We need a gantry Brinell hardness tester for forges and heat-treatment shops. They test big shafts and rings by hand today, and both the crane and the inspector lose half a day on it. The idea is a portal over a track with three trolleys. The crane sets the part down from above, and the machine then makes each dent and reads it with nobody touching the part. The method is ISO 6506 with the 10 mm ball at 3,000 kgf.

The trolleys carry 5,000 kg together. Parts are shafts from 90 to 350 mm in diameter, and flat or ring-shaped pieces up to 1.2 m wide and 550 mm high. I want any spot within 1.6 m of length and 550 mm of width reached in one set-up. The machine has to fit a floor space of 4.8 x 2.1 m, stay under 2.1 m high, and weigh no more than 3.5 t without its cabinet and the part, because many of these floors are old. The cabinet stands apart and takes three-phase 400 V. Expect scale and dust everywhere. A power cut or an emergency stop must not let anything drop or run on.

We'll build about ten a year. It's a mid-priced machine: buyers pay for a result they can trust, but they do compare quotes. As you know, we're a small machine builder with a weld shop and a machine shop. Any tooling has to pay for itself at ten machines a year, our mill takes about 2.1 m in one set-up, and two fitters assemble each machine.

---

**What the test asks of the frame**

3,000 kgf is 29.42 kN. It pushes the head up and the part down, anywhere across the track. With the ball 325 mm off centre and the lift screws 775 mm out, one screw takes 29.42 x (775 + 325) / 1,550 = 20.9 kN. A surface tilted by 2 degrees adds about 1 kN sideways at the ball. The trolleys and 5 t of work make 5.5 t to move and stop.

**1. The work moves and the portal stands**

A travelling portal would save track length. It weighs about 1,190 kg, or 11.7 kN, so the test would lift it with 17.7 kN and it would need hold-down rollers. A C-frame open to one side needs a throat of at least 600 mm for 1.2 m work, which bends its column with 17.7 kN m. A fixed portal avoids both: its base is screwed to the rails that carry the work, so the force closes within the machine.

**2. Two screws carry the force; the columns only guide**

The crossbeam rides on two 50 x 10 ball screws, rated 60 kN, in the same plane as the ball. The test pulls them in tension against taper roller bearings in the base, so they cannot buckle. The columns are 10 mm bent channels that carry guide rails.

The alternative is a fixed beam and a ram with 600 mm more stroke. At full stroke the ball hangs 177 mm below the middle of the lower bush, and the bushes are 70 mm apart, so the lower one takes 3.5 times the side force. With the long ram it would take 12 times.

- Beam: a welded box, open above. Over 1,550 mm the bending moment is 11.4 kN m, which gives about 15 MPa and 0.09 mm of deflection at midspan.
- Base: with the ball 325 mm out, 20.9 kN x 490 mm = 10.2 kN m. That makes at most 22 MPa, even where the milled cable lane leaves 11 mm of deck.
- Lift: 3.18 N m x 40 x 0.57 gives about 40 kN at the beam. The loaded screw puts 20.9 kN x 10 mm / 2π = 33 N m on a worm gearbox rated 76 N m. One braked motor drives both screws through cross shafts, so the beam stays level.

**3. A ball-screw ram, closed by a load cell**

Dead weights without levers would put 3 t on the beam. A 750 W servo, 20:1 planetary box, 2:1 gear pair and 32 x 10 ball screw do it instead. The test needs 29.42 kN x 10 mm / (2π x 0.9) = 52 N m at the screw and 26 N m at the gearbox, which is rated 120 N m. The drive is rated 45 kN. A 50 kN cell sits directly above the indenter, so friction in the ram does not enter the reading.

The force presses the head's four carriages onto their rails: 7.4 kN each against 26.5 kN. The gear plate and housing are held down by four M10 screws each, 7.4 kN per screw, or 127 MPa.

**4. The camera has its own slide**

A turret would put a joint into the force path. The camera stands 150 mm beside the ball, so the traverse runs 150 mm further on one side. The camera then comes down 80 mm over the dent. The traverse motor gives 1.4 kN. Moving even the whole 290 kg of beam and head at 0.5 m/s² takes 145 N.

**5. Track in pieces, not a bed**

The 25 mm top plate of a 4.2 m bed 830 mm wide weighs 684 kg, more than four complete sleepers at about 130 kg each, and it exceeds our mill. So A75 crane rails, bought planed and drilled, lie on the base and four grouted sleepers. The near rail is the datum; the far one is set to a gauge in wide holes.

Plain wheels carry the load, and rollers on the rail heads' inner flanks steer with 0.5 mm of play. The 400 W track motor gives 1.27 N m x 50 x 0.92 x 0.95 / 36 mm = 1.5 kN. Rolling at 1% and 0.1 m/s² need 1.1 kN. In an emergency stop the brake slips at 1,960 N and halts 5.5 t from 100 mm/s in 14 mm.

**6. Trolleys that take shafts and flat work**

Each top has a 120 degree vee between two flats. The vee holds shafts up to 440 mm. Four M16 threads take straps for work tested beyond 250 mm from the middle, where the force could tip loose pieces.

**7. Scale, cables and stops**

Spiral covers close the lift screws, and steel tubes inside them stop the nuts. Three energy chains feed trolleys, beam and head. The track and head chains bend at 50 mm, five diameters of their 10 mm cable. Ten sockets differ in size or coding, so plugs cannot be swapped. Lift, ram and track have brakes; the traverse and the light camera slide have none, but the traverse's drive shorts its motor's windings when power or torque goes off.

**Making**

- Base, tray, beam, columns and sleepers: S235, laser cut or sawn, welded and stress-relieved. 2 to 3 mm then comes off the seats, so weld distortion does not reach the guides. The longest, base and tray at 1,870 mm, fit our 2.1 m mill.
- Beam props: S235 flat bar, sawn, drilled and painted yellow.
- Trolley bodies: ductile iron, sand cast round one core. Whether thirty a year pay for the pattern isn't shown: its quote must be set against the price of a welded body. A die would not pay.
- Wheels, axles, ram and gears: 42CrMo4, turned; the gears are hobbed.
- Ram housing, gear plate and bearing blocks: C45, machined from bar and plate.
- Camera post, carrier and light shield, and the traverse nut's bracket: aluminium, milled or turned. Gear cover, pinion hood and grommets: PA12, printed from powder without tooling.
- Bought: motors, gearboxes, ball screws, guides, rails, rack, bearings, load cell, optics, switches and chains.

**Assembly and service**

1. Stand the base on trestles; fit bearing cartridges, stop tubes and lower covers.
2. Bolt the near column on its dowel and diamond pin. Leave the far one loose.
3. Lower the finished beam and head onto the guide rails, set the far column to it and bolt it. Screw one prop beside the near column's front rail and one beside the far column's rear rail, and let the beam down on them.
4. Pass the lift screws down from above. Fit the lift drive from below, then the tray.
5. Level and grout the sleepers, lay the rails, and set the joined trolleys on them.
6. Lay the cables and prove the stop circuit. Raise the beam off its props, screw them down in the tray, and calibrate.

The lift motor comes out through a deck hatch, the worm boxes through two covered windows. The beam stands on its two props from step 3 until the lift can raise it, and must stand on them again before any part of that drive, even a coupling, is loosened, for nothing else holds it up.

The props are flat bars of 45 x 15 mm, 825 mm long. They stand on the deck under the beam's end plates, and two M6 screws hold each to its column, so that it cannot be knocked out. Even the whole 290 kg on one is 2.8 kN, and it would buckle at 38 kN. They fit the middle of the lift's travel. If the lift has failed at another height, two bars are first cut and drilled for that height, and nothing of the drive is touched until they stand.

**Check against the brief**

- Test force: met, 45 kN rated against 29.42 kN. Accuracy to ISO 6506-2: to be tested.
- Nobody touching the part: ram and camera are drawn for it; the automatic reading is to be tested. The spots must be free of scale, and the machine has no grinder, so they are ground before loading.
- 5,000 kg: met by the wheel bearings, not yet shown for the axles. Shafts in the vees put about 19 kN on a wheel with the weight shared evenly, and 27 kN if a bent shaft rests on one trolley. Wide work puts on more: with 5 t on two trolleys and the ball 320 mm out, straight over a wheel, that wheel carries 30.9 + 6.1 + 0.3 = 37 kN. That is about 1.2 times the 32 kN static rating of its two bearings, and ball bearings that stand still under the load and need not run quietly may take twice theirs. The 30 mm stub axle bends with 37 kN x 27 mm = 1.0 kN m, or about 380 MPa. Quenched and tempered 42CrMo4 yields at 650 MPa, but fatigue at the collar's corner must be worked out before release, and the axle made thicker if it fails.
- Shafts 90 to 350 mm: met, about 75 to 440 mm.
- Width 1.2 m: met, 1,440 mm between the screw covers. Height 550 mm: met, about 609 mm with the camera in focus.
- Reach 1.6 m x 550 mm: met. Between the limit switches it is about 1,790 mm along a crane-loaded shaft, whose end must stay clear of the tray, and about 640 mm across, with straps beyond 250 mm from the middle.
- Space: met, 4,200 x 1,870 x 1,850 mm against 4,800 x 2,100 mm of floor and 2,100 mm of height.
- Mass: about 2.8 t against 3.5 t, an estimate to be weighed.
- Supply: met, 400 V with 2.55 kW of servos.
- Stopping: met by calculation for the track, 14 mm once its brake has closed, plus 1 mm for every 10 ms that it takes to close. To be measured for the traverse, which would coast without a brake: a braked motor is too long to go in and out of the beam, so its servo drive in the cabinet is a type that shorts the motor's windings whenever power or torque goes off. At 50 mm/s head, screw and rotor hold less than 1 J, which 100 N stops in 10 mm. That is 7% of the motor's 1.4 kN and takes 0.07 A, while the turning motor generates about 27 V a phase. How far the head really runs on is still to be measured. To be tested for the rest: the camera slide hangs on its unpowered stepper, and needs a brake if it sinks.
- Scale: to be tested. The rack lies open apart from the hood round its pinion, and needs a cover if scale packs its teeth.
- Two fitters: their hours are still to be worked out; beam and rails need a crane.
- Cost: not costed; bought parts and shop hours must be priced before release.

Two trade-offs remain. The lift is slow, at 72 s for its full 600 mm. The ram motor passes the traverse screw's end block with only 1 mm to spare, so that gap is checked on every machine. Whether it is enough isn't known until its tolerances are added up; if they use up the 1 mm, the end block must be narrower.

design.py (build123d, millimetres) builds the pieces and their assembly, and ends with product, the parts list, where each made piece names the folder of its shop programs. Its other words: bodies: what moves as one, the first standing still; joins: how the copies of a body hold; joints: a tree, each at 0 in the pose drawn; stops: copies that meet at the end of a range; couples: gears, screws, belts and cables; springs: their two ends; cables: drawn only; order: each copy with the way it comes from, and how far; show: about six seconds of the product at work; carries: the load of its use; yearly: how many are made in a year; spec: the ratings, loads, sizes and flows of such a product; drives: what moves each axis; tools: tool points with their payload. Part 1 of 6:

FILE: design.py
"""Gantry Brinell hardness tester, 3000 kgf, with three rail trolleys. X runs along the rails, Y along the crossbeam, Z up."""
import math
from collections import namedtuple
from functools import cache

from build123d import *


UP, DOWN, AHEAD, BACK, FAR, NEAR = (0, 0, 1), (0, 0, -1), (1, 0, 0), (-1, 0, 0), (0, 1, 0), (0, -1, 0)
SIDES = (-1, 1)
ON_FLOOR = (Align.CENTER, Align.CENTER, Align.MIN)
HANGING = (Align.CENTER, Align.CENTER, Align.MAX)

# ---------------------------------------------------------------- holes, fasteners and turned outlines

PITCH = {3: 0.5, 4: 0.7, 5: 0.8, 6: 1, 8: 1.25, 10: 1.5, 12: 1.75, 16: 2}
CLEARANCE = {3: 3.4, 4: 4.5, 5: 5.5, 6: 6.6, 8: 9, 10: 11, 12: 13.5, 16: 17.5}
CAP_HEAD = {3: 5.5, 4: 7, 5: 8.5, 6: 10, 8: 13, 10: 16, 12: 18, 16: 24}
COUNTERBORE = {3: 6, 4: 8, 5: 10, 6: 11, 8: 15, 10: 18, 12: 20}
KEY_SIZE = {3: 2.5, 4: 3, 5: 4, 6: 5, 8: 6, 10: 8, 12: 10, 16: 14}
FLAT_HEAD = 2.24  # ISO 10642: head diameter over thread diameter
DRILL_POINT = 0.3  # height of a 118 degree point over its diameter
LEAD_IN = 0.8
EDGE_BREAK = 0.4  # the programs chamfer the cut edges that a hand meets by this much, on pieces too large to tumble
PRESS, JOURNAL_FIT, SMALL_JOURNAL_FIT = 0.04, 0.015, 0.012  # interference of a press fit, and of a k5 journal in its bearing, over and under 18
SEAT_FIT, WHEEL_FIT = 0.04, 0.015  # of a taper cup in its P7 seat, and of a ball bearing in its wheel's N7 bore
DOWEL_FIT = 0.02  # the hole that keeps an m6 dowel is reamed this much under size
DIAMOND_PLAY, DIAMOND_LAND = 0.06, 2  # a diamond pin's head is this much under size, and its two lands are this wide

Bore = namedtuple("Bore", "kind at along d depth blind pitch head sunk", defaults=(False, 0, 0, 0))


def drilled(d, depth, spots, along=DOWN):
    return [Bore("drill", spot, along, d, depth) for spot in spots]


def clear(size, depth, spots, along=DOWN, sunk=0):
    """Clearance holes for a screw of that size; sunk: the depth of their counterbore."""
    return [Bore("drill", spot, along, CLEARANCE[size], depth, head=COUNTERBORE[size] if sunk else 0, sunk=sunk) for spot in spots]


def countersunk(size, depth, spots, along=DOWN):
    return [Bore("drill", spot, along, CLEARANCE[size], depth, head=FLAT_HEAD * size) for spot in spots]


def tapped(size, depth, spots, along=DOWN, blind=False, pitch=None):
    return [Bore("tap", spot, along, size, depth, blind, pitch or PITCH[size]) for spot in spots]


def eased(threads, both=False):
    """Threads that stand open, with their mouths countersunk; both: the far mouths too."""
    near = [hole._replace(head=hole.d + 2 * EDGE_BREAK) for hole in threads]
    far = [Bore("drill", tuple(Vector(hole.at) + Vector(hole.along) * hole.depth), tuple(-v for v in hole.along), pilot(hole)[0], hole.pitch, head=hole.head) for hole in near]
    return near + far * both


def reamed(d, depth, spots, along=DOWN, blind=False):
    return [Bore("ream", spot, along, d, depth, blind) for spot in spots]


def stud_holes(depth, spots, along=DOWN):
    """For the studs that hold a piece on the mill's table"""
    return drilled(CLEARANCE[6], depth, spots, along)


def stud_recesses(holes):
    """They sink the studs' nuts under a face that is milled"""
    return [hole._replace(d=15, depth=6, blind=True) for hole in holes]


def pilot(hole):
    """Diameter and full depth of the drill that makes this hole."""
    d = {"drill": hole.d, "ream": round(hole.d - 0.3, 1), "tap": math.ceil(round(10 * (hole.d - hole.pitch), 3)) / 10}[hole.kind]
    return d, hole.depth + hole.blind * (1.6 * hole.pitch or 0.5)


def at(x, y, z, up=UP, side=None):
    """A place whose own z points along up, and its own x along side."""
    return Plane((x, y, z), side or (FAR if abs(up[0]) > 0.5 else AHEAD), up).location


def drill(holes):
    """Cuts the listed holes into the part that is being built."""
    tools = []
    for hole in holes:
        r, (small, deep) = hole.d / 2, pilot(hole)
        mouth = [(hole.head / 2, 0), (hole.head / 2, hole.sunk), (r, hole.sunk)] if hole.sunk else [(hole.head / 2, 0), (r, hole.head / 2 - r)] if hole.head else [(r, 0)]
        end = [(small / 2, hole.depth), (small / 2, deep), (0, deep + DRILL_POINT * small)] if hole.blind else [(0, hole.depth)]
        section = Face(Wire.make_polygon([(x, 0, z) for x, z in [(0, 0), *mouth, (r, hole.depth), *end]]))
        tools.append(Solid.revolve(section, 360, Axis.Z).moved(at(*hole.at, hole.along)))
    add(tools, mode=Mode.SUBTRACT)


def grid(dx, dy, z, x=0, y=0):
    """The four corners of a rectangle dx by dy about (x, y)."""
    return [(x + i * dx / 2, y + j * dy / 2, z) for i in SIDES for j in SIDES]


def ring(d, angles, z, x=0, y=0):
    """Spots on a bolt circle about (x, y)."""
    return [(x + d / 2 * math.cos(math.radians(a)), y + d / 2 * math.sin(math.radians(a)), z) for a in angles]


def row(pitch, count):
    return [(k - (count - 1) / 2) * pitch for k in range(count)]


def stepped(z, *steps, inside=False, edge=LEAD_IN):
    """The (r, z) outline of a shaft or bore that rises from z in steps of (diameter, length), with a lead-in on each outer corner."""
    points, way = [], 1 if inside else -1
    for k, (d, length) in enumerate(steps):
        r, low, high = d / 2, k == 0 or way * (steps[k - 1][0] - d) > 2 * edge, k == len(steps) - 1 or way * (steps[k + 1][0] - d) > 2 * edge
        points += [(r + way * edge, z), (r, z + edge)] if low else [(r, z)]
        z += length
        points += [(r, z - edge), (r + way * edge, z)] if high else [(r, z)]
    return points


def half_section(outside, inside=()):
    """The sketch that is revolved into a turned piece; the bore may be blind at either end."""
    low, high = outside[0][1], outside[-1][1]
    bore = [*([] if inside and inside[0][1] <= low else [(0, low), *([(0, inside[0][1])] if inside and inside[0][0] else [])]), *inside]
    bore += [] if inside and inside[-1][1] >= high else [*([(0, inside[-1][1])] if inside and inside[-1][0] else []), (0, high)]
    with BuildSketch(Plane.XZ) as section:
        Polygon(*outside, *bore[::-1], align=None)
    return section.sketch


def groove(d, z, width):
    """The section of a groove, from diameter d outward."""
    with BuildSketch(Plane.XZ) as section:
        with Locations((d / 2, z)):
            Rectangle(d, width, align=(Align.MIN, Align.MIN))
    return section.sketch


def key_seat(shaft, width, depth, length, z):
    """The floor of a keyway in the +x side of a shaft."""
    with BuildSketch(Plane.YZ.offset(shaft / 2 - depth)) as floor:
        with Locations((0, z)):
            SlotOverall(length, width, rotation=90)
    return floor.sketch


def mitred_bar(length, thick, high, start, end):
    """A flat bar on edge: its outer face runs along x from 0, and its ends are mitred by these angles."""
    with BuildPart() as bar:
        with BuildSketch():
            Polygon((0, 0), (length, 0), (length - thick * math.tan(math.radians(end)), thick), (thick * math.tan(math.radians(start)), thick), align=None)
        extrude(amount=high)
    return bar.part


def on_edge(corners, k, z):
    """The place of a mitred bar on side k of an anticlockwise outline."""
    (x0, y0), (x1, y1) = corners[k], corners[(k + 1) % len(corners)]
    return at(x0, y0, z, UP, (x1 - x0, y1 - y0, 0))


def octagon(x0, y0, x1, y1):
    """Corners, anticlockwise, of an outline with the corners (x0, y0) and (x1, y1) in each quarter."""
    return [(x0, -y0), (x0, y0), (x1, y1), (-x1, y1), (-x0, y0), (-x0, -y0), (-x1, -y1), (x1, -y1)]


# ---------------------------------------------------------------- main sizes

HEIGHT = 1850
DECK_Z = 205  # the milled seats on base and sleepers
PORTAL_HALF = 935
SCREW_Y = 775  # the lift screws, under the tray's seats
TRAY_Z = 1775
BEAM_Z, BEAM_TOP, BEAM_HALF_X, BEAM_HALF_Y = 1030, 1350, 125, 714
RAIL_Y, RAIL_LENGTH, RAIL_TOP = 285, 4200, 290
TROLLEY_Z, TROLLEY_PITCH, LEAD_TROLLEY_X = 320, 840, 68
TROLLEY_X = [LEAD_TROLLEY_X - k * TROLLEY_PITCH for k in (2, 1, 0)]
BALL_Z, BALL_D, TEST_FORCE = 945, 10, 29420  # ISO 6506 indenter ball, and its force in newtons
HEAVY, PLATE, WALL, SHEET = 25, 20, 15, 3  # stock thicknesses
MILL_STOCK = 2  # comes off each seat of a weldment after welding
FACED, DECK_TOP = HEAVY - MILL_STOCK, DECK_Z + MILL_STOCK
TRACK_RANGE, LIFT_RANGE, TRAVERSE_RANGE, RAM_RANGE, CAMERA_RANGE = (-300, 1700), (-300, 300), (-325, 475), (-33, 3), (-80, 0)  # from stop to stop
# Loose work is tested over the trolleys' tops, 250 to either side; out to 325 only work that is strapped down to their M16 threads.
# The traverse runs 150 further, so that the camera reaches every dent; there the control allows no force.
# The ram works from 0 to -30, and so stays 3 off each of its stops.
# The crane loads with the track at -300 and the work's end clear of the tray: a shaft then lies 70 past the leading trolley's middle.

# ---------------------------------------------------------------- bought units, to catalogue sizes
# They have their outside and mounting sizes, but no teeth, balls, windings or cooling fins

Guide = namedtuple("Guide", "width high waist pitch screw sunk top gap block_w block_l steel_l hole_l hole_w thread_deep")
GUIDE_25 = Guide(23, 22, 16.6, 60, 6, 9, 40, 5.5, 48, 84, 58, 35, 35, 8)
FLANGED_25, WING_W = GUIDE_25._replace(top=36, hole_l=45, hole_w=57, thread_deep=10), 70  # a carriage with wings, screwed on from the rail's side
GUIDE_12 = Guide(12, 8, 10, 25, 3, 4.5, 13, 3, 27, 35, 22, 15, 20, 3.5)
LIFT_RAIL, TRAVERSE_RAIL, CAMERA_RAIL = (1460, 25), (1090, 18), (120, 5)  # length, holes

BallNut = namedtuple("BallNut", "screw lead d length flange_d flange_t flats circle size angles port", defaults=(None,))  # port: diameter and angle of the grease hole's mouth
LIFT_NUT = BallNut(50, 10, 75, 93, 110, 16, 85, 93, 10, (15, 45, 135, 165, 195, 225, 315, 345), (85, 270))
RAM_NUT = BallNut(32, 10, 50, 90, 80, 12, 62, 65, 8, (0, 45, 135, 180, 225, 315))
TRAVERSE_NUT = BallNut(25, 5, 40, 51, 62, 10, 48, 51, 6, (0, 45, 135, 180, 225, 315), (62, -22.5))
CAMERA_NUT = BallNut(8, 8, 10.2, 15, 22, 3.5, 22, 16, 3, (45, 135, 225, 315))

Taper = namedtuple("Taper", "bore d width cone cup roller count cup_angle lean apex reach")
TAPER_30208 = Taper(40, 80, 19.75, 18, 16, 9.4, 17, 13.9, 12, -131, 144.4)
TAPER_31305 = Taper(25, 62, 18.25, 17, 13, 8, 13, 28.8, 24.5, -40, 53)  # steep, for thrust: the test force counts 0.4 times against its 40 kN static rating
Bearing = namedtuple("Bearing", "bore d width")
BEARING_6306, BEARING_6206, BEARING_6203, BEARING_3203 = Bearing(30, 72, 19), Bearing(30, 62, 16), Bearing(17, 40, 12), Bearing(17, 40, 17.5)
ROLLER = Bearing(12, 35, 16)  # track roller LR5201
Circlip = namedtuple("Circlip", "groove thick slot lug back hole wide gap")
CIRCLIP_30, CIRCLIP_17 = Circlip(28.6, 1.5, 1.6, 5, 3.5, 2, 4, 4.2), Circlip(16.2, 1, 1.1, 3.8, 2.3, 1.7, 3.4, 3.3)  # DIN 471
LockNut = namedtuple("LockNut", "thread pitch d high")
KM8, RN25, RN17 = LockNut(40, 1.5, 58, 9), LockNut(25, 1.5, 38, 15), LockNut(17, 1, 28, 13)
Key = namedtuple("Key", "width high seat hub")  # DIN 6885: depths in shaft and hub
KEY_8, KEY_6, KEY_5 = Key(8, 7, 4, 3.3), Key(6, 6, 3.5, 2.8), Key(5, 5, 3, 2.3)
LONG_KEY, SHORT_KEY = 32, 18

Servo = namedtuple("Servo", "flange length shaft shaft_l pilot circle size key")
LIFT_SERVO, RAM_SERVO = Servo(80, 185, 19, 35, 70, 90, 6, KEY_6), Servo(80, 150, 19, 35, 70, 90, 6, KEY_6)
TRACK_SERVO, TRAVERSE_SERVO = Servo(60, 138, 14, 30, 50, 70, 5, KEY_5), Servo(60, 104, 14, 30, 50, 70, 5, None)
SERVO_KEY_BACK = 11  # from the shaft's end to the key's middle
SERVO_FLANGE_T, SERVO_PILOT_H, SOCKET_D, SOCKET_L, PLUG_L = 8, 3, 17, 14, 42
CORNERS, QUARTERS = (45, 135, 225, 315), (0, 90, 180, 270)
ADAPTER_T = 25  # the gearboxes' motor flange

AngleBox = namedtuple("AngleBox", "centres high half worm_d hub holes size sunk")
LIFT_WORM, TRACK_GEAR = AngleBox(50, 92, 55, 24, 40, (44, 84), 8, 9), AngleBox(30, 71, 50, 20, 30, (24, 76), 6, 7)
LIFT_WORM_RATIO, TRACK_RATIO, PLANETARY_RATIO = 40, 50, 20
LINE_D, STUB_L, COUPLING_D, COUPLING_L = 14, 30, 34, 40  # cross shafts and the shaft ends that they join
BEVEL_CUBE, BEVEL_HOLES, BEVEL_NOSE = 90, 70, 85
PLANETARY_L, PLANETARY_PILOT, PLANETARY_CIRCLE = 110, 60, 70
OUTPUT_D, OUTPUT_L = 20, 21.5  # the keyed ends of the planetary box and the track's gearbox
STEPPER_SIDE, STEPPER_L, STEPPER_HOLES, STEPPER_PILOT, STEPPER_SCREW_L = 42, 40, 31, 22, 130  # NEMA 17
CELL_D, CELL_H, CELL_CIRCLE, CELL_THREAD = 105, 35, 89, 16
CELL_ANGLES = [22.5 + 45 * k for k in range(8)]
SWITCH_D, SWITCH_L, SWITCH_GAP, SWITCH_NUT = 8, 60, 1.5, 4  # inductive switch M8 x 1; the gap is set by its thread
SWITCH_PROUD = GUIDE_25.gap - SWITCH_GAP
TRACK_SWITCH_D, TRACK_SWITCH_GAP = 12, 2  # M12 x 1: sure to 3.2, and the trolley's side play opens the gap to 2.5
NIPPLE_THREAD, NIPPLE_TAIL, NIPPLE_FLATS, EXTENSION_L, GREASE_WAY_D = 6, 5.5, 9, 18, 4
BUFFER_D, BUFFER_H, BUFFER_STUD = 40, 30, 23
WASHER_D, WASHER_T = 24, 2  # ISO 7093 M8
SEAL_W, WIPER_D, WIPER_W = 8, 90, 7


@cache
def cap_screw(size, length):  # ISO 4762
    with BuildPart() as screw:
        Cylinder(size / 2, length, align=HANGING)
        Cylinder(CAP_HEAD[size] / 2, size, align=ON_FLOOR)
        with BuildSketch(Plane.XY.offset(size)):
            RegularPolygon(KEY_SIZE[size] / 2, 6, major_radius=False)
        extrude(amount=-0.55 * size, mode=Mode.SUBTRACT)
    return screw.part


@cache
def flat_screw(size, length):  # ISO 10642
    with BuildPart() as screw:
        Cylinder(size / 2, length, align=HANGING)
        Cone(size / 2, FLAT_HEAD * size / 2, (FLAT_HEAD - 1) * size / 2, align=HANGING)
        with BuildSketch():
            RegularPolygon(0.3 * size, 6, major_radius=False)
        extrude(amount=-0.44 * size, mode=Mode.SUBTRACT)
    return screw.part


@cache
def set_screw(size, length):  # ISO 4026
    with BuildPart() as screw:
        revolve(half_section(stepped(-length, (size, length), edge=0.4)), Axis.Z)
        with BuildSketch():
            RegularPolygon(size / 4, 6, major_radius=False)
        extrude(amount=-0.4 * length, mode=Mode.SUBTRACT)
    return screw.part


@cache
def dowel(d, length):  # ISO 2338
    with BuildPart() as pin:
        revolve(half_section(stepped(0, (d, length), edge=1)), Axis.Z)
    return pin.part


@cache
def diamond_pin(d, length):
    """The m6 shank hangs under z = 0. The head stands on it, and bears only on its two lands, toward +y and -y."""
    half, head, slope = length / 2, d - DIAMOND_PLAY, math.tan(math.radians(30))
    tip = (math.sqrt(head ** 2 - DIAMOND_LAND ** 2) + DIAMOND_LAND / slope) / 2
    with BuildPart() as pin:
        revolve(half_section(stepped(-half, (d, half), (head, half), edge=1)), Axis.Z)
        with BuildSketch():
            Circle(d)
            Polygon((tip * slope, 0), (0, tip), (-tip * slope, 0), (0, -tip), align=None, mode=Mode.SUBTRACT)
        extrude(amount=half, mode=Mode.SUBTRACT)
    return pin.part


@cache
def tube(bore, d, length):
    with BuildPart() as sleeve:
        Cylinder(d / 2, length, align=ON_FLOOR)
        Hole(bore / 2)
    return sleeve.part


@cache
def parallel_key(key, length):
    with BuildPart() as bar:
        with BuildSketch():
            SlotOverall(length, key.width)
        extrude(amount=key.high)
    return bar.part


@cache
def circlip(clip):
    inner, across = clip.groove / 2, (clip.gap + clip.wide) / 2
    with BuildPart() as spring:
        with BuildSketch() as flat:
            with Locations((0, 0.2 * clip.back)):
                Circle(inner + 0.8 * clip.back)
            with Locations(*[(s * across, -0.6 * inner) for s in SIDES]):
                Rectangle(clip.wide, inner + clip.lug, align=(Align.CENTER, Align.MAX))
            Circle(inner + clip.lug, mode=Mode.INTERSECT)
            Circle(inner, mode=Mode.SUBTRACT)
            Rectangle(clip.gap, inner + 2 * clip.lug, align=(Align.CENTER, Align.MAX), mode=Mode.SUBTRACT)
            fillet(flat.vertices(), 0.15 * clip.back)
            with Locations(*[(s * across, -math.sqrt((inner + clip.lug - clip.hole) ** 2 - across ** 2)) for s in SIDES]):
                Circle(clip.hole / 2, mode=Mode.SUBTRACT)  # for the pliers
        extrude(amount=clip.thick)
    return spring.part


@cache
def lock_nut(nut):
    with BuildPart() as body:
        Cylinder(nut.d / 2, nut.high, align=ON_FLOOR)
        Hole(nut.thread / 2)
        with PolarLocations(nut.d / 2, 4):
            Box(4, 5, nut.high, align=ON_FLOOR, mode=Mode.SUBTRACT)
    return body.part


@cache
def inner_ring(bearing):
    """With the balls and cage, as a rib."""
    land, w = bearing.bore + 0.32 * (bearing.d - bearing.bore), bearing.width
    with BuildPart() as race:
        Cylinder(land / 2, w, align=ON_FLOOR)
        with Locations((0, 0, w / 2)):
            Cylinder(land / 2 + 2, w / 2)
        Hole(bearing.bore / 2)
    return race.part


@cache
def outer_ring(bearing):
    """With its two seals, which lie a little below the faces."""
    land, lip, w = bearing.bore + 0.32 * (bearing.d - bearing.bore), bearing.d - 0.25 * (bearing.d - bearing.bore), bearing.width
    with BuildPart() as race:
        Cylinder(bearing.d / 2, w, align=ON_FLOOR)
        Hole(land / 2 + 0.02)
        with Locations((0, 0, w / 2)):
            Cylinder(land / 2 + 2.02, w / 2 + 0.04, mode=Mode.SUBTRACT)
        with Locations((0, 0, 0), (0, 0, w)):
            Cylinder(lip / 2, 1, mode=Mode.SUBTRACT)
    return race.part


@cache
def taper_cup(bearing):
    """Its back lies on z = 0."""
    slope = math.tan(math.radians(bearing.cup_angle))
    with BuildPart() as cup:
        Cylinder(bearing.d / 2, bearing.cup, align=ON_FLOOR)
        Cone(0.04 - bearing.apex * slope, 0.04 + (bearing.cup - bearing.apex) * slope, bearing.cup, align=ON_FLOOR, mode=Mode.SUBTRACT)
    return cup.part


@cache
def taper_cone(bearing):
    """Inner ring and rollers, as they lie in the cup."""
    half = math.radians(bearing.cup_angle - bearing.lean)
    slope, length, r = math.tan(math.radians(bearing.lean) - half), 0.66 * bearing.cone, bearing.bore / 2
    front, low, high = (bearing.width - share * bearing.cone for share in (1, 0.89, 0.17))
    r_low, r_high = ((z - bearing.apex) * slope + 0.3 for z in (low, high))
    rib, lip = r_high + 0.35 * bearing.roller, r_low + 0.12 * bearing.roller
    with BuildPart() as cone:
        with BuildSketch(Plane.XZ):
            Polygon((r, front), (lip, front), (lip, low), (r_low, low), (r_high, high), (rib, high), (rib, bearing.width), (r, bearing.width), align=None)
        revolve(axis=Axis.Z)
        with Locations(*[Rot(0, 0, 360 * k / bearing.count) * Pos(0, 0, bearing.apex) * Rot(0, bearing.lean, 0) * Pos(0, 0, bearing.reach) for k in range(bearing.count)]):
            Cone((bearing.reach - length / 2) * math.tan(half), (bearing.reach + length / 2) * math.tan(half), length)
    return cone.part


def guide_section(guide, play=0):
    w, n, h = guide.width / 2 + play, guide.waist / 2 + play, guide.high
    half = [(w, 0), (w, 0.45 * h), (n, 0.58 * h), (n, 0.68 * h), (w, 0.8 * h), (w, h + play)]
    with BuildSketch(Plane.YZ) as section:
        Polygon(*half, *[(-y, z) for y, z in half[::-1]], align=None)
    return section.sketch


@cache
def guide_rail(guide, length, count):
    with BuildPart() as rail:
        extrude(guide_section(guide), length / 2, both=True)
        drill(clear(guide.screw, guide.high, [(x, 0, guide.high) for x in row(guide.pitch, count)], sunk=guide.sunk))
    return rail.part


def carriage_holes(guide):
    return tapped(guide.screw, guide.thread_deep, grid(guide.hole_l, guide.hole_w, guide.top))


def carriage_block(guide):
    with BuildPart() as block:
        with Locations((0, 0, guide.gap)):
            Box(guide.steel_l, guide.block_w, guide.top - guide.gap, align=ON_FLOOR)
            Box(guide.block_l, guide.block_w - 1, guide.top - guide.gap - 1, align=ON_FLOOR)  # end caps with oil stores and wipers
        extrude(guide_section(guide, 0.05), guide.block_l, both=True, mode=Mode.SUBTRACT)
    return block.part


@cache
def guide_carriage(guide):
    with BuildPart() as block:
        add(carriage_block(guide))
        drill(carriage_holes(guide))
    return block.part


WING_HOLES = clear(FLANGED_25.screw, FLANGED_25.top, grid(FLANGED_25.hole_l, FLANGED_25.hole_w, 0), UP, FLANGED_25.top - FLANGED_25.thread_deep)


@cache
def make_lift_carriage():
    with BuildPart() as block:
        add(carriage_block(FLANGED_25))
        with Locations((0, 0, FLANGED_25.top)):
            Box(FLANGED_25.steel_l, WING_W, FLANGED_25.thread_deep, align=HANGING)
        drill(WING_HOLES)
    return block.part


def nipple_hole(spot, along):
    return tapped(NIPPLE_THREAD, 8, [spot], along, blind=True)


def grease_way(spot, along, depth):
    return nipple_hole(spot, along) + drilled(GREASE_WAY_D, depth, [spot], along)


def nut_port(nut):
    if not nut.port:
        return []
    (d, angle), z = nut.port, nut.flange_t / 2
    return grease_way(ring(d, [angle], z)[0], ring(2, [angle + 180], 0)[0], (d - nut.screw) / 2 + 1)


def flange_holes(nut):
    return (tapped if nut == CAMERA_NUT else clear)(nut.size, nut.flange_t, ring(nut.circle, nut.angles, nut.flange_t))


@cache
def flanged_nut(nut):
    """The flange stands on z = 0, the body hangs under it."""
    with BuildPart() as body:
        with BuildSketch():
            Circle(nut.flange_d / 2)
            Rectangle(nut.flange_d + 1, nut.flats + 0.01 * (nut.flats == nut.flange_d), mode=Mode.INTERSECT)
        extrude(amount=nut.flange_t)
        Cylinder(nut.d / 2, nut.length - nut.flange_t, align=HANGING)
        Hole(nut.screw / 2)
        drill(flange_holes(nut))
        for hole in nut_port(nut):
            drill([hole])
    return body.part


@cache
def servo_stator(servo):
    """The flange's face is z = 0 and the body hangs under it, with encoder and brake; the hybrid socket points to +x."""
    with BuildPart() as case:
        with BuildSketch():
            RectangleRounded(servo.flange, servo.flange, 4)
        extrude(amount=-SERVO_FLANGE_T)
        with BuildSketch() as section:
            Rectangle(servo.flange, servo.flange)
            chamfer(section.vertices(), 0.3 * servo.flange)
        extrude(amount=-servo.length)
        Cylinder(servo.pilot / 2, SERVO_PILOT_H, align=ON_FLOOR)
        with Locations(at(servo.flange / 2, 0, -servo.length / 2, AHEAD)):
            Cylinder(SOCKET_D / 2, SOCKET_L, align=ON_FLOOR)
        revolve(half_section(rotor_outline(servo, 0.04)), Axis.Z, mode=Mode.SUBTRACT)
        drill(clear(servo.size, SERVO_FLANGE_T, ring(servo.circle, CORNERS, 0)))
    return case.part


def rotor_outline(servo, play=0):
    r, core, rear, front = servo.shaft / 2 + play, servo.flange / 4 + play, -0.55 * servo.length - play, -20 + play
    return [(r, rear - 15), (r, rear), (core, rear), (core, front), (r, front), (r, servo.shaft_l)]


@cache
def servo_rotor(servo):
    with BuildPart() as rotor:
        revolve(half_section(rotor_outline(servo)), Axis.Z)
        if servo.key:
            extrude(key_seat(servo.shaft, servo.key.width, servo.key.seat, SHORT_KEY, servo.shaft_l - SERVO_KEY_BACK), servo.shaft, mode=Mode.SUBTRACT)
    return rotor.part


def motor_bore(servo, face):
    """Cuts the keyed bore for a servo's shaft into a gearbox's input."""
    drill(drilled(servo.shaft, servo.shaft_l + 1, [(0, 0, face)]))
    with Locations((0, 0, face)):
        Box(servo.shaft / 2 + servo.key.hub, servo.key.width, servo.shaft_l + 1, align=(Align.MAX, Align.CENTER, Align.MAX), mode=Mode.SUBTRACT)


def motor_adapter(servo, place, length=ADAPTER_T):
    """Adds a gearbox's motor flange; its face lies at that place and looks along its z."""
    with Locations(place):
        Box(servo.flange, servo.flange, length, align=HANGING)
        Cylinder(servo.pilot / 2 + 0.02, SERVO_PILOT_H + 1, align=HANGING, mode=Mode.SUBTRACT)


def adapter_holes(servo, place):
    along = tuple(-Plane(place).z_dir)
    return tapped(servo.size, 2.5 * servo.size, [tuple((place * Pos(*spot)).position) for spot in ring(servo.circle, CORNERS, 0)], along)


@cache
def spindle(*outline):
    with BuildPart() as shaft:
        revolve(half_section(outline), Axis.Z)
    return shaft.part


def worm_plan(box):
    """A right-angle gearbox's case from above: the wheel turns about z, the worm or hypoid pinion along y."""
    with BuildSketch() as plan:
        with Locations((-box.half, 0)):
            Rectangle(box.half + box.centres + 32, 2 * box.half, align=(Align.MIN, Align.CENTER))
        fillet(plan.vertices().group_by(Axis.X)[0], box.half / 2)
    return plan.sketch


def wheel_outline(box, low, high, play=0):
    hub, rim = box.hub / 2 + play, box.centres - box.worm_d / 2 - 0.5 + play
    return [(hub, low), (hub, -12 - play), (rim, -12 - play), (rim, 12 + play), (hub, 12 + play), (hub, high)]


def worm_outline(box, out, d=LINE_D, play=0):
    """Along the worm's axis, from its blind end to the end that comes out of the case."""
    r, worm = LINE_D / 2 + play, box.worm_d / 2 + play
    sleeve = [(r, 36 - play), (d / 2 + play, 36 - play)] if d > LINE_D else []
    return [(r, -40 - play), (r, -25 - play), (worm, -25 - play), (worm, 25 + play), (r, 25 + play), *sleeve, (d / 2 + play, out)]


def keyed_end(shoulder):
    """Adds a gearbox's output end above that height, with its keyway and its tapped centre."""
    with Locations((0, 0, shoulder)):
        Cylinder(OUTPUT_D / 2, OUTPUT_L, align=ON_FLOOR)
    extrude(key_seat(OUTPUT_D, KEY_6.width, KEY_6.seat, SHORT_KEY, shoulder + OUTPUT_L / 2), OUTPUT_D, mode=Mode.SUBTRACT)
    drill(end_hole(shoulder))


def end_hole(shoulder):
    return tapped(8, 16, [(0, 0, shoulder + OUTPUT_L)])


LIFT_WORM_AXIS = at(LIFT_WORM.centres, 0, 0, NEAR)
LIFT_WORM_HOLES = [hole for s in SIDES for hole in clear(LIFT_WORM.size, LIFT_WORM.high / 2, grid(*LIFT_WORM.holes, s * LIFT_WORM.high / 2), (0, 0, -s), LIFT_WORM.sunk)]
LIFT_END_D = 25


@cache
def make_lift_worm_case():
    with BuildPart() as case:
        extrude(worm_plan(LIFT_WORM), LIFT_WORM.high / 2, both=True)
        add(spindle(*wheel_outline(LIFT_WORM, -LIFT_WORM.high, LIFT_WORM.high, 0.04)), mode=Mode.SUBTRACT)
        with Locations(LIFT_WORM_AXIS):
            add(spindle(*worm_outline(LIFT_WORM, 2 * LIFT_WORM.half, play=0.04)), mode=Mode.SUBTRACT)
        drill(LIFT_WORM_HOLES)
    return case.part


@cache
def make_lift_worm_wheel():
    with BuildPart() as wheel:
        revolve(half_section(wheel_outline(LIFT_WORM, -LIFT_WORM.high / 2, LIFT_WORM.high / 2)), Axis.Z)
        Hole(LIFT_END_D / 2)
        Box(LIFT_END_D / 2 + KEY_8.hub, KEY_8.width, LIFT_WORM.high, align=(Align.MIN, Align.CENTER, Align.CENTER), mode=Mode.SUBTRACT)
    return wheel.part


def make_lift_worm():
    return spindle(*worm_outline(LIFT_WORM, LIFT_WORM.half + STUB_L))


TRACK_INPUT_AXIS = at(TRACK_GEAR.centres, 0, 0, NEAR)  # the box hangs output down, so its own z points to the floor
TRACK_MOTOR_FACE = TRACK_INPUT_AXIS * Pos(0, 0, TRACK_GEAR.half + ADAPTER_T)
TRACK_SHOULDER = TRACK_GEAR.high / 2 + 6
TRACK_INPUT_D = 24


@cache
def make_track_gear_case():
    with BuildPart() as case:
        extrude(worm_plan(TRACK_GEAR), TRACK_GEAR.high / 2, both=True)
        motor_adapter(TRACK_SERVO, TRACK_MOTOR_FACE)
        add(spindle(*wheel_outline(TRACK_GEAR, -TRACK_GEAR.high, TRACK_GEAR.high, 0.04)), mode=Mode.SUBTRACT)
        with Locations(TRACK_INPUT_AXIS):
            add(spindle(*worm_outline(TRACK_GEAR, 2 * TRACK_GEAR.half, TRACK_INPUT_D, 0.04)), mode=Mode.SUBTRACT)
        drill(clear(TRACK_GEAR.size, TRACK_GEAR.high, grid(*TRACK_GEAR.holes, TRACK_GEAR.high / 2), sunk=TRACK_GEAR.sunk))
        drill(adapter_holes(TRACK_SERVO, TRACK_MOTOR_FACE))
    return case.part


@cache
def make_track_gear_output():
    with BuildPart() as wheel:
        revolve(half_section(wheel_outline(TRACK_GEAR, 2 - TRACK_GEAR.high / 2, TRACK_SHOULDER)), Axis.Z)
        keyed_end(TRACK_SHOULDER)
    return wheel.part


@cache
def make_track_gear_input():
    face = TRACK_GEAR.half + ADAPTER_T
    with BuildPart() as pinion:
        revolve(half_section(worm_outline(TRACK_GEAR, face - 5, TRACK_INPUT_D)), Axis.Z)
        motor_bore(TRACK_SERVO, face)
    return pinion.part


BEVEL_MOTOR_FACE = at(-BEVEL_NOSE, 0, 0, BACK, FAR)
INPUT_D, MESH_GAP = 30, 0.05  # the sleeves that take the 80 mm servos' shafts, and the play of the gears behind them


def bevel_outline(play=0):
    r, hub, end = LINE_D / 2 + play, INPUT_D / 2 + play, BEVEL_CUBE / 2 + STUB_L
    return [(r, -end), (r, -20 - play), (hub, -20 - play), (hub, 20 + play), (r, 20 + play), (r, end)]


def input_outline(inner, face, play=0):
    """An input shaft from its gear at z = inner to its sleeve behind the motor's face."""
    r = INPUT_D / 2 + play
    return [(r + 3, inner - play), (r + 3, inner + 12 + play), (r, inner + 12 + play), (r, face - 5 + 100 * play)]


@cache
def input_shaft(inner, face):
    with BuildPart() as shaft:
        revolve(half_section(input_outline(inner, face)), Axis.Z)
        motor_bore(LIFT_SERVO, face)
    return shaft.part


@cache
def make_bevel_case():
    with BuildPart() as case:
        Box(BEVEL_CUBE, BEVEL_CUBE, BEVEL_CUBE)
        motor_adapter(LIFT_SERVO, BEVEL_MOTOR_FACE, BEVEL_NOSE - BEVEL_CUBE / 2)
        with Locations(at(0, 0, 0, FAR)):
            add(spindle(*bevel_outline(0.04)), mode=Mode.SUBTRACT)
        with Locations(at(0, 0, 0, BACK)):
            add(spindle(*input_outline(INPUT_D / 2 + MESH_GAP, BEVEL_NOSE, 0.04)), mode=Mode.SUBTRACT)
        drill(clear(8, BEVEL_CUBE, grid(BEVEL_HOLES, BEVEL_HOLES, BEVEL_CUBE / 2)) + adapter_holes(LIFT_SERVO, BEVEL_MOTOR_FACE))
    return case.part


PLANETARY_MOTOR_FACE = at(0, 0, -PLANETARY_L, DOWN, NEAR)
PLANETARY_HOLES = tapped(6, 12, ring(PLANETARY_CIRCLE, CORNERS, 0))
PLANETARY_SHOULDER, PLANET_DEPTH = 16, 50


def carrier_outline(play=0):
    return [(26 + play, -PLANET_DEPTH - play), (26 + play, -12 + play), (12.5 + play, -12 + play), (12.5 + play, PLANETARY_SHOULDER)]


@cache
def make_planetary_case():
    with BuildPart() as case:
        Cylinder(RAM_SERVO.flange / 2 - 0.5, PLANETARY_L - ADAPTER_T, align=HANGING)
        Cylinder(PLANETARY_PILOT / 2, SERVO_PILOT_H, align=ON_FLOOR)
        motor_adapter(RAM_SERVO, PLANETARY_MOTOR_FACE)
        add(spindle(*carrier_outline(0.04)), mode=Mode.SUBTRACT)
        with Locations(at(0, 0, 0, DOWN)):
            add(spindle(*input_outline(PLANET_DEPTH + MESH_GAP, PLANETARY_L, 0.04)), mode=Mode.SUBTRACT)
        drill(PLANETARY_HOLES + adapter_holes(RAM_SERVO, PLANETARY_MOTOR_FACE))
    return case.part


@cache
def make_planetary_output():
    with BuildPart() as carrier:
        revolve(half_section(carrier_outline()), Axis.Z)
        keyed_end(PLANETARY_SHOULDER)
    return carrier.part


HUB_L, JAW_R, JAW_ANGLE, HUB_SLIT, HUB_SCREW = 14, 9, 60, 1.5, (11.5, 4, 7)
HUB_THREAD = tapped(4, COUPLING_D / 2, [(HUB_SCREW[0], -HUB_SLIT / 2, HUB_SCREW[2])], NEAR)


def jaws(angles, width, z0, z1):
    """Adds sectors of a jaw coupling, outside the spider's ring."""
    for a in angles:
        with BuildSketch(Plane.XZ.rotated((0, 0, a - width / 2)), mode=Mode.PRIVATE) as section:
            Polygon((JAW_R, z0), (COUPLING_D / 2, z0), (COUPLING_D / 2, z1), (JAW_R, z1), align=None)
        revolve(section.sketch, Axis.Z, width)


@cache
def make_coupling_hub():
    with BuildPart() as hub:
        Cylinder(COUPLING_D / 2, HUB_L, align=ON_FLOOR)
        jaws((90, 270), JAW_ANGLE, HUB_L, COUPLING_L - HUB_L - 1)
        Hole(LINE_D / 2)
        Box(COUPLING_D, HUB_SLIT, HUB_L, align=(Align.MIN, Align.CENTER, Align.MIN), mode=Mode.SUBTRACT)
        drill(HUB_THREAD + clear(4, COUPLING_D / 2, [(HUB_SCREW[0], COUPLING_D / 2, HUB_SCREW[2])], NEAR, COUPLING_D / 2 - HUB_SCREW[1]))
    return hub.part


SHELL_L, SHELL_TOP = 16, 10  # the hubs on the worms are split, so that a worm box goes in and out across its shaft
SHELL_SPOTS = [(s * HUB_SCREW[0], SHELL_TOP - SHELL_L / 2) for s in SIDES]
SPLIT_HUB_THREADS = tapped(4, COUPLING_D / 2, [(x, HUB_SLIT / 2, z) for x, z in SHELL_SPOTS], FAR)
SHELL_HOLES = clear(4, COUPLING_D / 2, [(x, -COUPLING_D / 2, z) for x, z in SHELL_SPOTS], FAR, COUPLING_D / 2 - HUB_SCREW[1])


def half_shell(side):
    with BuildSketch(Plane.XY.offset(SHELL_TOP - SHELL_L)) as section:
        Circle(COUPLING_D / 2)
        Circle(LINE_D / 2, mode=Mode.SUBTRACT)
        with Locations((0, side * (COUPLING_D + HUB_SLIT) / 2)):
            Rectangle(2 * COUPLING_D, COUPLING_D, mode=Mode.INTERSECT)
    return section.sketch


@cache
def make_split_hub():
    with BuildPart() as hub:
        extrude(half_shell(1), SHELL_L)
        with Locations((0, 0, SHELL_TOP)):
            Cylinder(COUPLING_D / 2, HUB_L - SHELL_TOP, align=ON_FLOOR)
        jaws((90, 270), JAW_ANGLE, HUB_L, COUPLING_L - HUB_L - 1)
        drill(SPLIT_HUB_THREADS)
    return hub.part


@cache
def make_hub_shell():
    with BuildPart() as shell:
        extrude(half_shell(-1), SHELL_L)
        drill(SHELL_HOLES)
    return shell.part


@cache
def make_coupling_spider():
    half = COUPLING_L / 2 - HUB_L
    with BuildPart() as spider:
        Cylinder(JAW_R, 2 * half)
        jaws(CORNERS, 90 - JAW_ANGLE, -half, half)
        Hole(LINE_D / 2 + 0.4)
    return spider.part


@cache
def make_servo_plug():
    with BuildPart() as plug:
        revolve(half_section(stepped(0, (22, 20), (18, PLUG_L - 20))), Axis.Z)
        drill(PLUG_THREAD)
    return plug.part


ELBOW_Z, ELBOW_LEG = 18, 36


@cache
def make_angled_plug():
    with BuildPart() as plug:
        revolve(half_section(stepped(0, (22, ELBOW_Z + 10))), Axis.Z)
        with Locations(at(0, 0, ELBOW_Z, AHEAD)):
            Cylinder(9, ELBOW_LEG, align=ON_FLOOR)
        drill(PLUG_THREAD)
    return plug.part


PLUG_THREAD = tapped(SOCKET_D, SOCKET_L - 4, [(0, 0, 0)], UP, pitch=1)
Socket = namedtuple("Socket", "thread collar barrel proud code")  # code: the angle of its second key
M23, M16, M12, SEVEN_EIGHTHS = Socket(20, 27, 23, 24, 0), Socket(20, 24, 16, 17, 0), Socket(16, 20, 12, 14, 0), Socket(20, 24, 22.2, 20, 0)
CODED = {  # no two are alike, so that no plug fits another's socket
    "Ram socket": M23._replace(code=80), "Traverse socket": M23._replace(code=120), "Head socket": M16, "Camera socket": M12._replace(code=45),
    "Traverse limit socket": M12, "Lift socket": M23._replace(code=160), "Lift limit socket": M12._replace(code=135), "Stop socket": SEVEN_EIGHTHS,
    "Track socket": M23._replace(code=200), "Track limit socket": M12._replace(code=225)}
SOCKET_TAIL = 10


@cache
def panel_socket(socket):
    with BuildPart() as body:
        Cylinder(socket.thread / 2, SOCKET_TAIL, align=HANGING)
        with BuildSketch():
            RegularPolygon(socket.collar / 2, 6, major_radius=False)
        extrude(amount=5)
        Cylinder(socket.barrel / 2, socket.proud, align=ON_FLOOR)
        with Locations((0, 0, socket.proud)):
            Cylinder(socket.barrel / 2 - 1.5, 8, align=HANGING, mode=Mode.SUBTRACT)
            for angle in {0, socket.code}:
                with PolarLocations(socket.barrel / 2 - 2, 1, angle):
                    Box(2, 2, 8, align=HANGING)  # a key
    return body.part


Gland = namedtuple("Gland", "thread tail flats high bore")
GLAND_20, GLAND_16 = Gland(20, 7, 24, 24, 10.2), Gland(16, 6, 18, 21, 9)


@cache
def cable_gland(gland):
    with BuildPart() as body:
        Cylinder(gland.thread / 2, gland.tail, align=HANGING)
        with BuildSketch():
            RegularPolygon(gland.flats / 2, 6, major_radius=False)
        extrude(amount=0.64 * gland.high)
        Cylinder(0.45 * gland.flats, gland.high, align=ON_FLOOR)
        fillet(body.edges().sort_by(Axis.Z)[-1], 2.5)
        Hole(gland.bore / 2)
    return body.part


NIPPLE_HEAD = [(3, 0), (2.45, 1.4), (2.45, 2.8), (3.25, 3.8), (3.25, 4.9), (1.6, 7.5)]
NIPPLE_HEXAGON, ANGLED_BODY, ANGLED_Z = 3, 12.5, 8


def hexagon_stud(flats, high):
    with BuildPart() as body:
        Cylinder(NIPPLE_THREAD / 2, NIPPLE_TAIL, align=HANGING)
        with BuildSketch():
            RegularPolygon(flats / 2, 6, major_radius=False, rotation=30)
        extrude(amount=high)
    return body.part


@cache
def make_grease_nipple():  # DIN 71412 A
    with BuildPart() as nipple:
        add(hexagon_stud(7, NIPPLE_HEXAGON))
        with Locations((0, 0, NIPPLE_HEXAGON)):
            add(spindle(*NIPPLE_HEAD))
    return nipple.part


@cache
def make_angled_nipple():  # DIN 71412 C; the head points to +x
    with BuildPart() as nipple:
        add(hexagon_stud(NIPPLE_FLATS, ANGLED_BODY))
        with Locations(at(NIPPLE_FLATS / 2, 0, ANGLED_Z, AHEAD)):
            add(spindle(*NIPPLE_HEAD))
    return nipple.part


EXTENSION_WAY = grease_way((0, 0, EXTENSION_L), DOWN, EXTENSION_L + NIPPLE_TAIL)


@cache
def make_nipple_extension():
    with BuildPart() as stem:
        add(hexagon_stud(NIPPLE_FLATS, EXTENSION_L))
        drill(EXTENSION_WAY)
    return stem.part


@cache
def proximity_switch(d):
    with BuildPart() as switch:
        Cylinder(d / 2, SWITCH_L, align=ON_FLOOR)
    return switch.part


@cache
def switch_nut(d):
    with BuildPart() as nut:
        with BuildSketch():
            RegularPolygon((d + 5) / 2, 6, major_radius=False)
            Circle(d / 2, mode=Mode.SUBTRACT)
        extrude(amount=SWITCH_NUT)
    return nut.part


# Energy chains. Of each, the two end brackets with their straight links are pieces; the links that roll are drawn with the cables
Chain = namedtuple("Chain", "width high radius pitch lead toward")  # lead: links by which the moving end stands ahead of the fixed one; toward: the travel toward the bend
TRACK_CHAIN, LIFT_CHAIN, HEAD_CHAIN = Chain(46, 18, 50, 25, 36, -TRACK_RANGE[0]), Chain(60, 28, 75, 30, 0, LIFT_RANGE[1]), Chain(34, 21, 50, 25, 20, TRAVERSE_RANGE[1])
CHAIN_WALL, CHAIN_END_L, CHAIN_SCREW_X, MOUNT_T = 3, 30, row(14, 2), 10
HEAD_END_LINKS = 4  # the rest of the head's strand rolls into the bend
CHAIN_HOLES = countersunk(4, CHAIN_WALL, [(x, 0, CHAIN_WALL) for x in CHAIN_SCREW_X])


def moving_links(chain):
    """The bend travels half as far as the axis, and one link is still straight at the end of the travel."""
    return math.ceil(chain.toward / 2 / chain.pitch) + 1


def fixed_links(chain):
    return moving_links(chain) + chain.lead


def chain_span(chain):
    """From the face that the fixed end lies on to that of the moving end."""
    return 2 * chain.radius + chain.high


@cache
def chain_strand(chain, links):
    """An end bracket, which lies on z = 0 and has the cables tied to it, and the links that follow it along x."""
    inner, length, start = chain.width - 2 * CHAIN_WALL, CHAIN_END_L + links * chain.pitch, (Align.MIN, Align.CENTER, Align.MIN)
    joints = [CHAIN_END_L / 2 + k * chain.pitch for k in range(links)]
    with BuildPart() as strand:
        with Locations((-CHAIN_END_L / 2, 0, 0)):
            Box(length, chain.width, chain.high, align=start)
        with Locations((-CHAIN_END_L / 2, 0, CHAIN_WALL)):
            Box(length, inner, chain.high - 2 * CHAIN_WALL, align=start, mode=Mode.SUBTRACT)
            Box(CHAIN_END_L, inner, chain.high, align=start, mode=Mode.SUBTRACT)
        with Locations(*[(x, 0, 0) for x in joints]):
            Box(0.6 * chain.pitch, inner, chain.high, align=start, mode=Mode.SUBTRACT)  # between the crossbars
        with Locations(*[(x, 0, chain.high / 2) for x in joints]):
            Box(2, chain.width, chain.high, align=start, mode=Mode.SUBTRACT)  # between the side plates
        drill(CHAIN_HOLES)
    return strand.part


@cache
def make_buffer():
    with BuildPart() as buffer:
        Cylinder(BUFFER_D / 2, BUFFER_H, align=ON_FLOOR)
        fillet(buffer.edges().sort_by(Axis.Z)[-1], 3)
        Cylinder(4, BUFFER_STUD, align=HANGING)
    return buffer.part


# ---------------------------------------------------------------- base: a welded plinth that houses the lift drive

BASE_HALF_X, BASE_KNEE_Y, BASE_TAPER = 315, 520, 24
BASE_END_X = BASE_HALF_X - (PORTAL_HALF - BASE_KNEE_Y) * math.tan(math.radians(BASE_TAPER))
BASE_PLAN = octagon(BASE_HALF_X, BASE_KNEE_Y, BASE_END_X, PORTAL_HALF)
BASE_WALL_H = DECK_TOP - HEAVY
BASE_SLANT, BASE_MITRE = math.dist(BASE_PLAN[1], BASE_PLAN[2]), (90 - BASE_TAPER) / 2
RIB_Y = (-490, -RAIL_Y, RAIL_Y, 490)
LINE_X, LINE_Z = LIFT_WORM.centres, 90  # the cross shafts, high enough for a worm box to drop off its screw
PAD_H = BASE_WALL_H - LINE_Z - BEVEL_CUBE / 2
PANEL_Y, PANEL_Z, PANEL_SIZE, PANEL_WINDOW, PANEL_SCREWS, SOCKET_PITCH = -110, 100, (310, 76, 6), (276, 44), (294, 60), 34  # on the rear wall
PANEL_SOCKETS, TRACK_SOCKETS = list(CODED.values())[:-2], list(CODED.values())[-2:]
COLUMN_SCREWS, COLUMN_DOWELS = [(-96, 15), (96, 15), (-22, 118), (22, 118)], [(-96, 50), (96, 50)]  # from the lift screw
CABLE_WAY = (56, 80, 86, 134)  # x0, y0, x1, y1 from the lift screw: the way up into the near column
RISER_AT, RISER, RISER_WAY = (160, -740), (70, 30, 2), (60, 24)  # the duct that takes the beam's cables up behind the near column, and the slot under it
RAIL_SEAT_W, END_SEAT_Y = 150, 690  # the milled seats of rails and columns
CARTRIDGE_D, CARTRIDGE_CIRCLE, SIX = 110, 138, range(0, 360, 60)
RAIL_SCREW_Y, DECK_RAIL_X, SLEEPER_RAIL_X = 55, 130, 100
TROUGH_Y, TROUGH_SPOTS = 132, [(-270, 31), (40, -31), (270, 31)]  # the screws stand beside the chain
TROUGH_W, PACKER_T = 92, 6  # the packer keeps the chain's upper run clear of the trolleys
TROUGH_Z = TROLLEY_Z - PACKER_T - chain_span(TRACK_CHAIN) - SHEET
LANE_W, LANE_DEPTH = TROUGH_W + 2, DECK_TOP - TROUGH_Z  # the trough lies in a milled lane, which gives the chain's bend its room under the trolleys
HATCH_AT, HATCH_WAY, HATCH_LAP, HATCH_T = (-140, -28), (260, 185), 20, 6  # the lift motor is changed through it
HATCH_SCREWS = [size + HATCH_LAP for size in HATCH_WAY]
EARTH_Y, EARTH_WASHER_T = 90, 1.6  # on the rear wall, for the cabinet's earth wire of 10 mm2


def both_columns(spots, z):
    return [(s * x, s * (SCREW_Y + y), z) for s in SIDES for x, y in spots]


def rail_spots(xs, z):
    return [(x, s * RAIL_Y + t * RAIL_SCREW_Y, z) for s in SIDES for x in xs for t in SIDES]


def near_dowels(z):
    """Only the near column is dowelled: the far one is set to the crossbeam, in the play of its screws.
    A round dowel in the first hole locates it, and a diamond pin in the second, with its lands across the line between the two, keeps it from turning."""
    return both_columns(COLUMN_DOWELS, z)[:len(COLUMN_DOWELS)]


RAIL_SEATS = [(s * RAIL_Y, RAIL_SEAT_W) for s in SIDES]  # each as its middle and width along y


def end_seats(inner, outer):
    return [(s * (inner + outer) / 2, outer - inner) for s in SIDES]


def mill_seats(seats, z):
    """Cuts lanes across the plate that is being built, from z upward."""
    for y, width in seats:
        with Locations((0, y, z)):
            Box(2 * PORTAL_HALF, width, MILL_STOCK, align=ON_FLOOR, mode=Mode.SUBTRACT)


def mill_lane(top):
    """Cuts the trough's lane across the plate that is being built."""
    with Locations((0, TROUGH_Y, top)):
        Box(2 * PORTAL_HALF, LANE_W, LANE_DEPTH, align=HANGING, mode=Mode.SUBTRACT)


DECK_SEATS = RAIL_SEATS + end_seats(END_SEAT_Y, PORTAL_HALF + 1)
DECK_STUDS = stud_holes(FACED, grid(500, 650, FACED) + both_columns([(0, 95)], FACED))
FOOT_HOLES = clear(12, FACED, both_columns(COLUMN_SCREWS, FACED))
DECK_HOLES = (FOOT_HOLES + reamed(12, FACED, near_dowels(FACED))
              + tapped(10, FACED, [spot for s in SIDES for spot in ring(CARTRIDGE_CIRCLE, SIX, FACED, y=s * SCREW_Y)] + rail_spots((-DECK_RAIL_X, DECK_RAIL_X), FACED))
              + tapped(5, HEAVY - LANE_DEPTH, [(x, TROUGH_Y + y, HEAVY - LANE_DEPTH) for x, y in TROUGH_SPOTS]) + tapped(5, HEAVY, grid(*HATCH_SCREWS, HEAVY, *HATCH_AT)))

@cache
def make_base_deck():
    x0, y0, x1, y1 = CABLE_WAY
    with BuildPart() as deck:
        with BuildSketch():
            Polygon(*BASE_PLAN, align=None)
            with Locations(*[(0, s * SCREW_Y) for s in SIDES]):
                Circle(CARTRIDGE_D / 2 + 0.5, mode=Mode.SUBTRACT)
            with Locations(((x0 + x1) / 2, -SCREW_Y - (y0 + y1) / 2)):
                RectangleRounded(x1 - x0, y1 - y0, 6, mode=Mode.SUBTRACT)
            with Locations((RISER_AT[0] - 3, RISER_AT[1])):
                SlotOverall(*RISER_WAY, mode=Mode.SUBTRACT)
            with Locations(HATCH_AT):
                RectangleRounded(*HATCH_WAY, 20, mode=Mode.SUBTRACT)
        extrude(amount=HEAVY)
        mill_seats(DECK_SEATS, FACED)
        mill_lane(HEAVY)
        drill(DECK_HOLES + DECK_STUDS)
        drill(stud_recesses(DECK_STUDS))
    return deck.part


HATCH_HOLES = countersunk(5, HATCH_T, grid(*HATCH_SCREWS, HATCH_T))


@cache
def make_hatch_cover():
    with BuildPart() as cover:
        with BuildSketch():
            RectangleRounded(*[size + 2 * HATCH_LAP for size in HATCH_WAY], HATCH_LAP / 2)
        extrude(amount=HATCH_T)
        drill(HATCH_HOLES)
    return cover.part


@cache
def make_base_front():
    with BuildPart() as wall:
        Box(2 * BASE_KNEE_Y, BASE_WALL_H, HEAVY, align=(Align.CENTER, Align.MIN, Align.MIN))
    return wall.part


BASE_REAR_HOLES = tapped(5, HEAVY, grid(*PANEL_SCREWS, HEAVY, PANEL_Y, PANEL_Z)) + tapped(6, HEAVY, [(EARTH_Y, PANEL_Z, HEAVY)])


@cache
def make_base_rear():
    with BuildPart() as wall:
        add(make_base_front())
        with BuildSketch():
            with Locations((PANEL_Y, PANEL_Z)):
                RectangleRounded(*PANEL_WINDOW, 8)
        extrude(amount=HEAVY, mode=Mode.SUBTRACT)
        drill(BASE_REAR_HOLES)
    return wall.part


SLANT_BAR = (BASE_SLANT, HEAVY, BASE_WALL_H, BASE_TAPER, BASE_MITRE)
END_BAR = (2 * BASE_END_X, HEAVY, BASE_WALL_H, BASE_MITRE, BASE_MITRE)


@cache
def make_base_slant():
    return mitred_bar(*SLANT_BAR)


SERVICE_AT, SERVICE_WAY, SERVICE_R = (240, BASE_WALL_H / 2), (260, 120), 20  # in each rear slant: couplings, lock nut and worm box are reached and changed through it
SERVICE_SPOTS = [(x, s * (SERVICE_WAY[1] + HATCH_LAP) / 2) for x in row((SERVICE_WAY[0] + HATCH_LAP) / 2, 3) for s in SIDES]
SERVICE_TAPS = tapped(6, HEAVY, [(SERVICE_AT[0] + x, 0, SERVICE_AT[1] + z) for x, z in SERVICE_SPOTS], FAR)
SERVICE_COVER_HOLES = countersunk(6, HATCH_T, [(x, y, HATCH_T) for x, y in SERVICE_SPOTS])


@cache
def make_service_wall():
    with BuildPart() as wall:
        add(make_base_slant())
        with BuildSketch(Plane.XZ):
            with Locations(SERVICE_AT):
                RectangleRounded(*SERVICE_WAY, SERVICE_R)
        extrude(amount=-HEAVY, mode=Mode.SUBTRACT)
        drill(SERVICE_TAPS)
    return wall.part


@cache
def make_service_cover():
    with BuildPart() as cover:
        with BuildSketch():
            RectangleRounded(*[size + 2 * HATCH_LAP for size in SERVICE_WAY], HATCH_LAP / 2)
        extrude(amount=HATCH_T)
        drill(SERVICE_COVER_HOLES)
    return cover.part


@cache
def make_base_end():
    return mitred_bar(*END_BAR)


WAY_W, WAY_H, GROMMET_L, GROMMET_PLAY, GROMMET_WALL, GROMMET_LIP, GROMMET_EAR = 36, 72, 20, 0.4, 2, 3, -27  # cable holes and their linings, which pass the motors' plugs
GROMMET_HOLE = clear(4, GROMMET_LIP, [(GROMMET_EAR, 0, GROMMET_LIP)])


def way_outline(grow=0):
    with BuildSketch() as outline:
        SlotOverall(WAY_H + 2 * grow, WAY_W + 2 * grow, rotation=90)
    return outline.sketch


@cache
def make_cable_grommet():
    with BuildPart() as grommet:
        with BuildSketch():
            add(way_outline(GROMMET_LIP))
            SlotCenterPoint((GROMMET_EAR / 2, 0), (GROMMET_EAR, 0), 12)
        extrude(amount=GROMMET_LIP)
        extrude(way_outline(-GROMMET_PLAY), -GROMMET_L)
        extrude(way_outline(-GROMMET_PLAY - GROMMET_WALL), GROMMET_L, both=True, mode=Mode.SUBTRACT)
        drill(GROMMET_HOLE)
    return grommet.part


RIB_WAY = (240, 130)  # x and z of the cable hole
BASE_RIB_HOLES = tapped(4, PLATE, [(RIB_WAY[0] + GROMMET_EAR, RIB_WAY[1], PLATE)])


@cache
def make_base_rib():
    with BuildPart() as rib:
        with BuildSketch():
            Rectangle(2 * (BASE_HALF_X - HEAVY), BASE_WALL_H, align=(Align.CENTER, Align.MIN))
            with Locations((LINE_X, 0)):
                SlotCenterToCenter(2 * LINE_Z, 44, rotation=90, mode=Mode.SUBTRACT)
            with Locations(RIB_WAY):
                add(way_outline(), mode=Mode.SUBTRACT)
        extrude(amount=PLATE)
        drill(BASE_RIB_HOLES)
    return rib.part


PAD_SIDE = 100
PAD_HOLES = tapped(8, 22, grid(BEVEL_HOLES, BEVEL_HOLES, 0), UP, blind=True)


@cache
def make_drive_pad():
    with BuildPart() as pad:
        Box(PAD_SIDE, PAD_SIDE, PAD_H, align=ON_FLOOR)
        drill(PAD_HOLES)
    return pad.part


PANEL_X = row(SOCKET_PITCH, len(PANEL_SOCKETS))
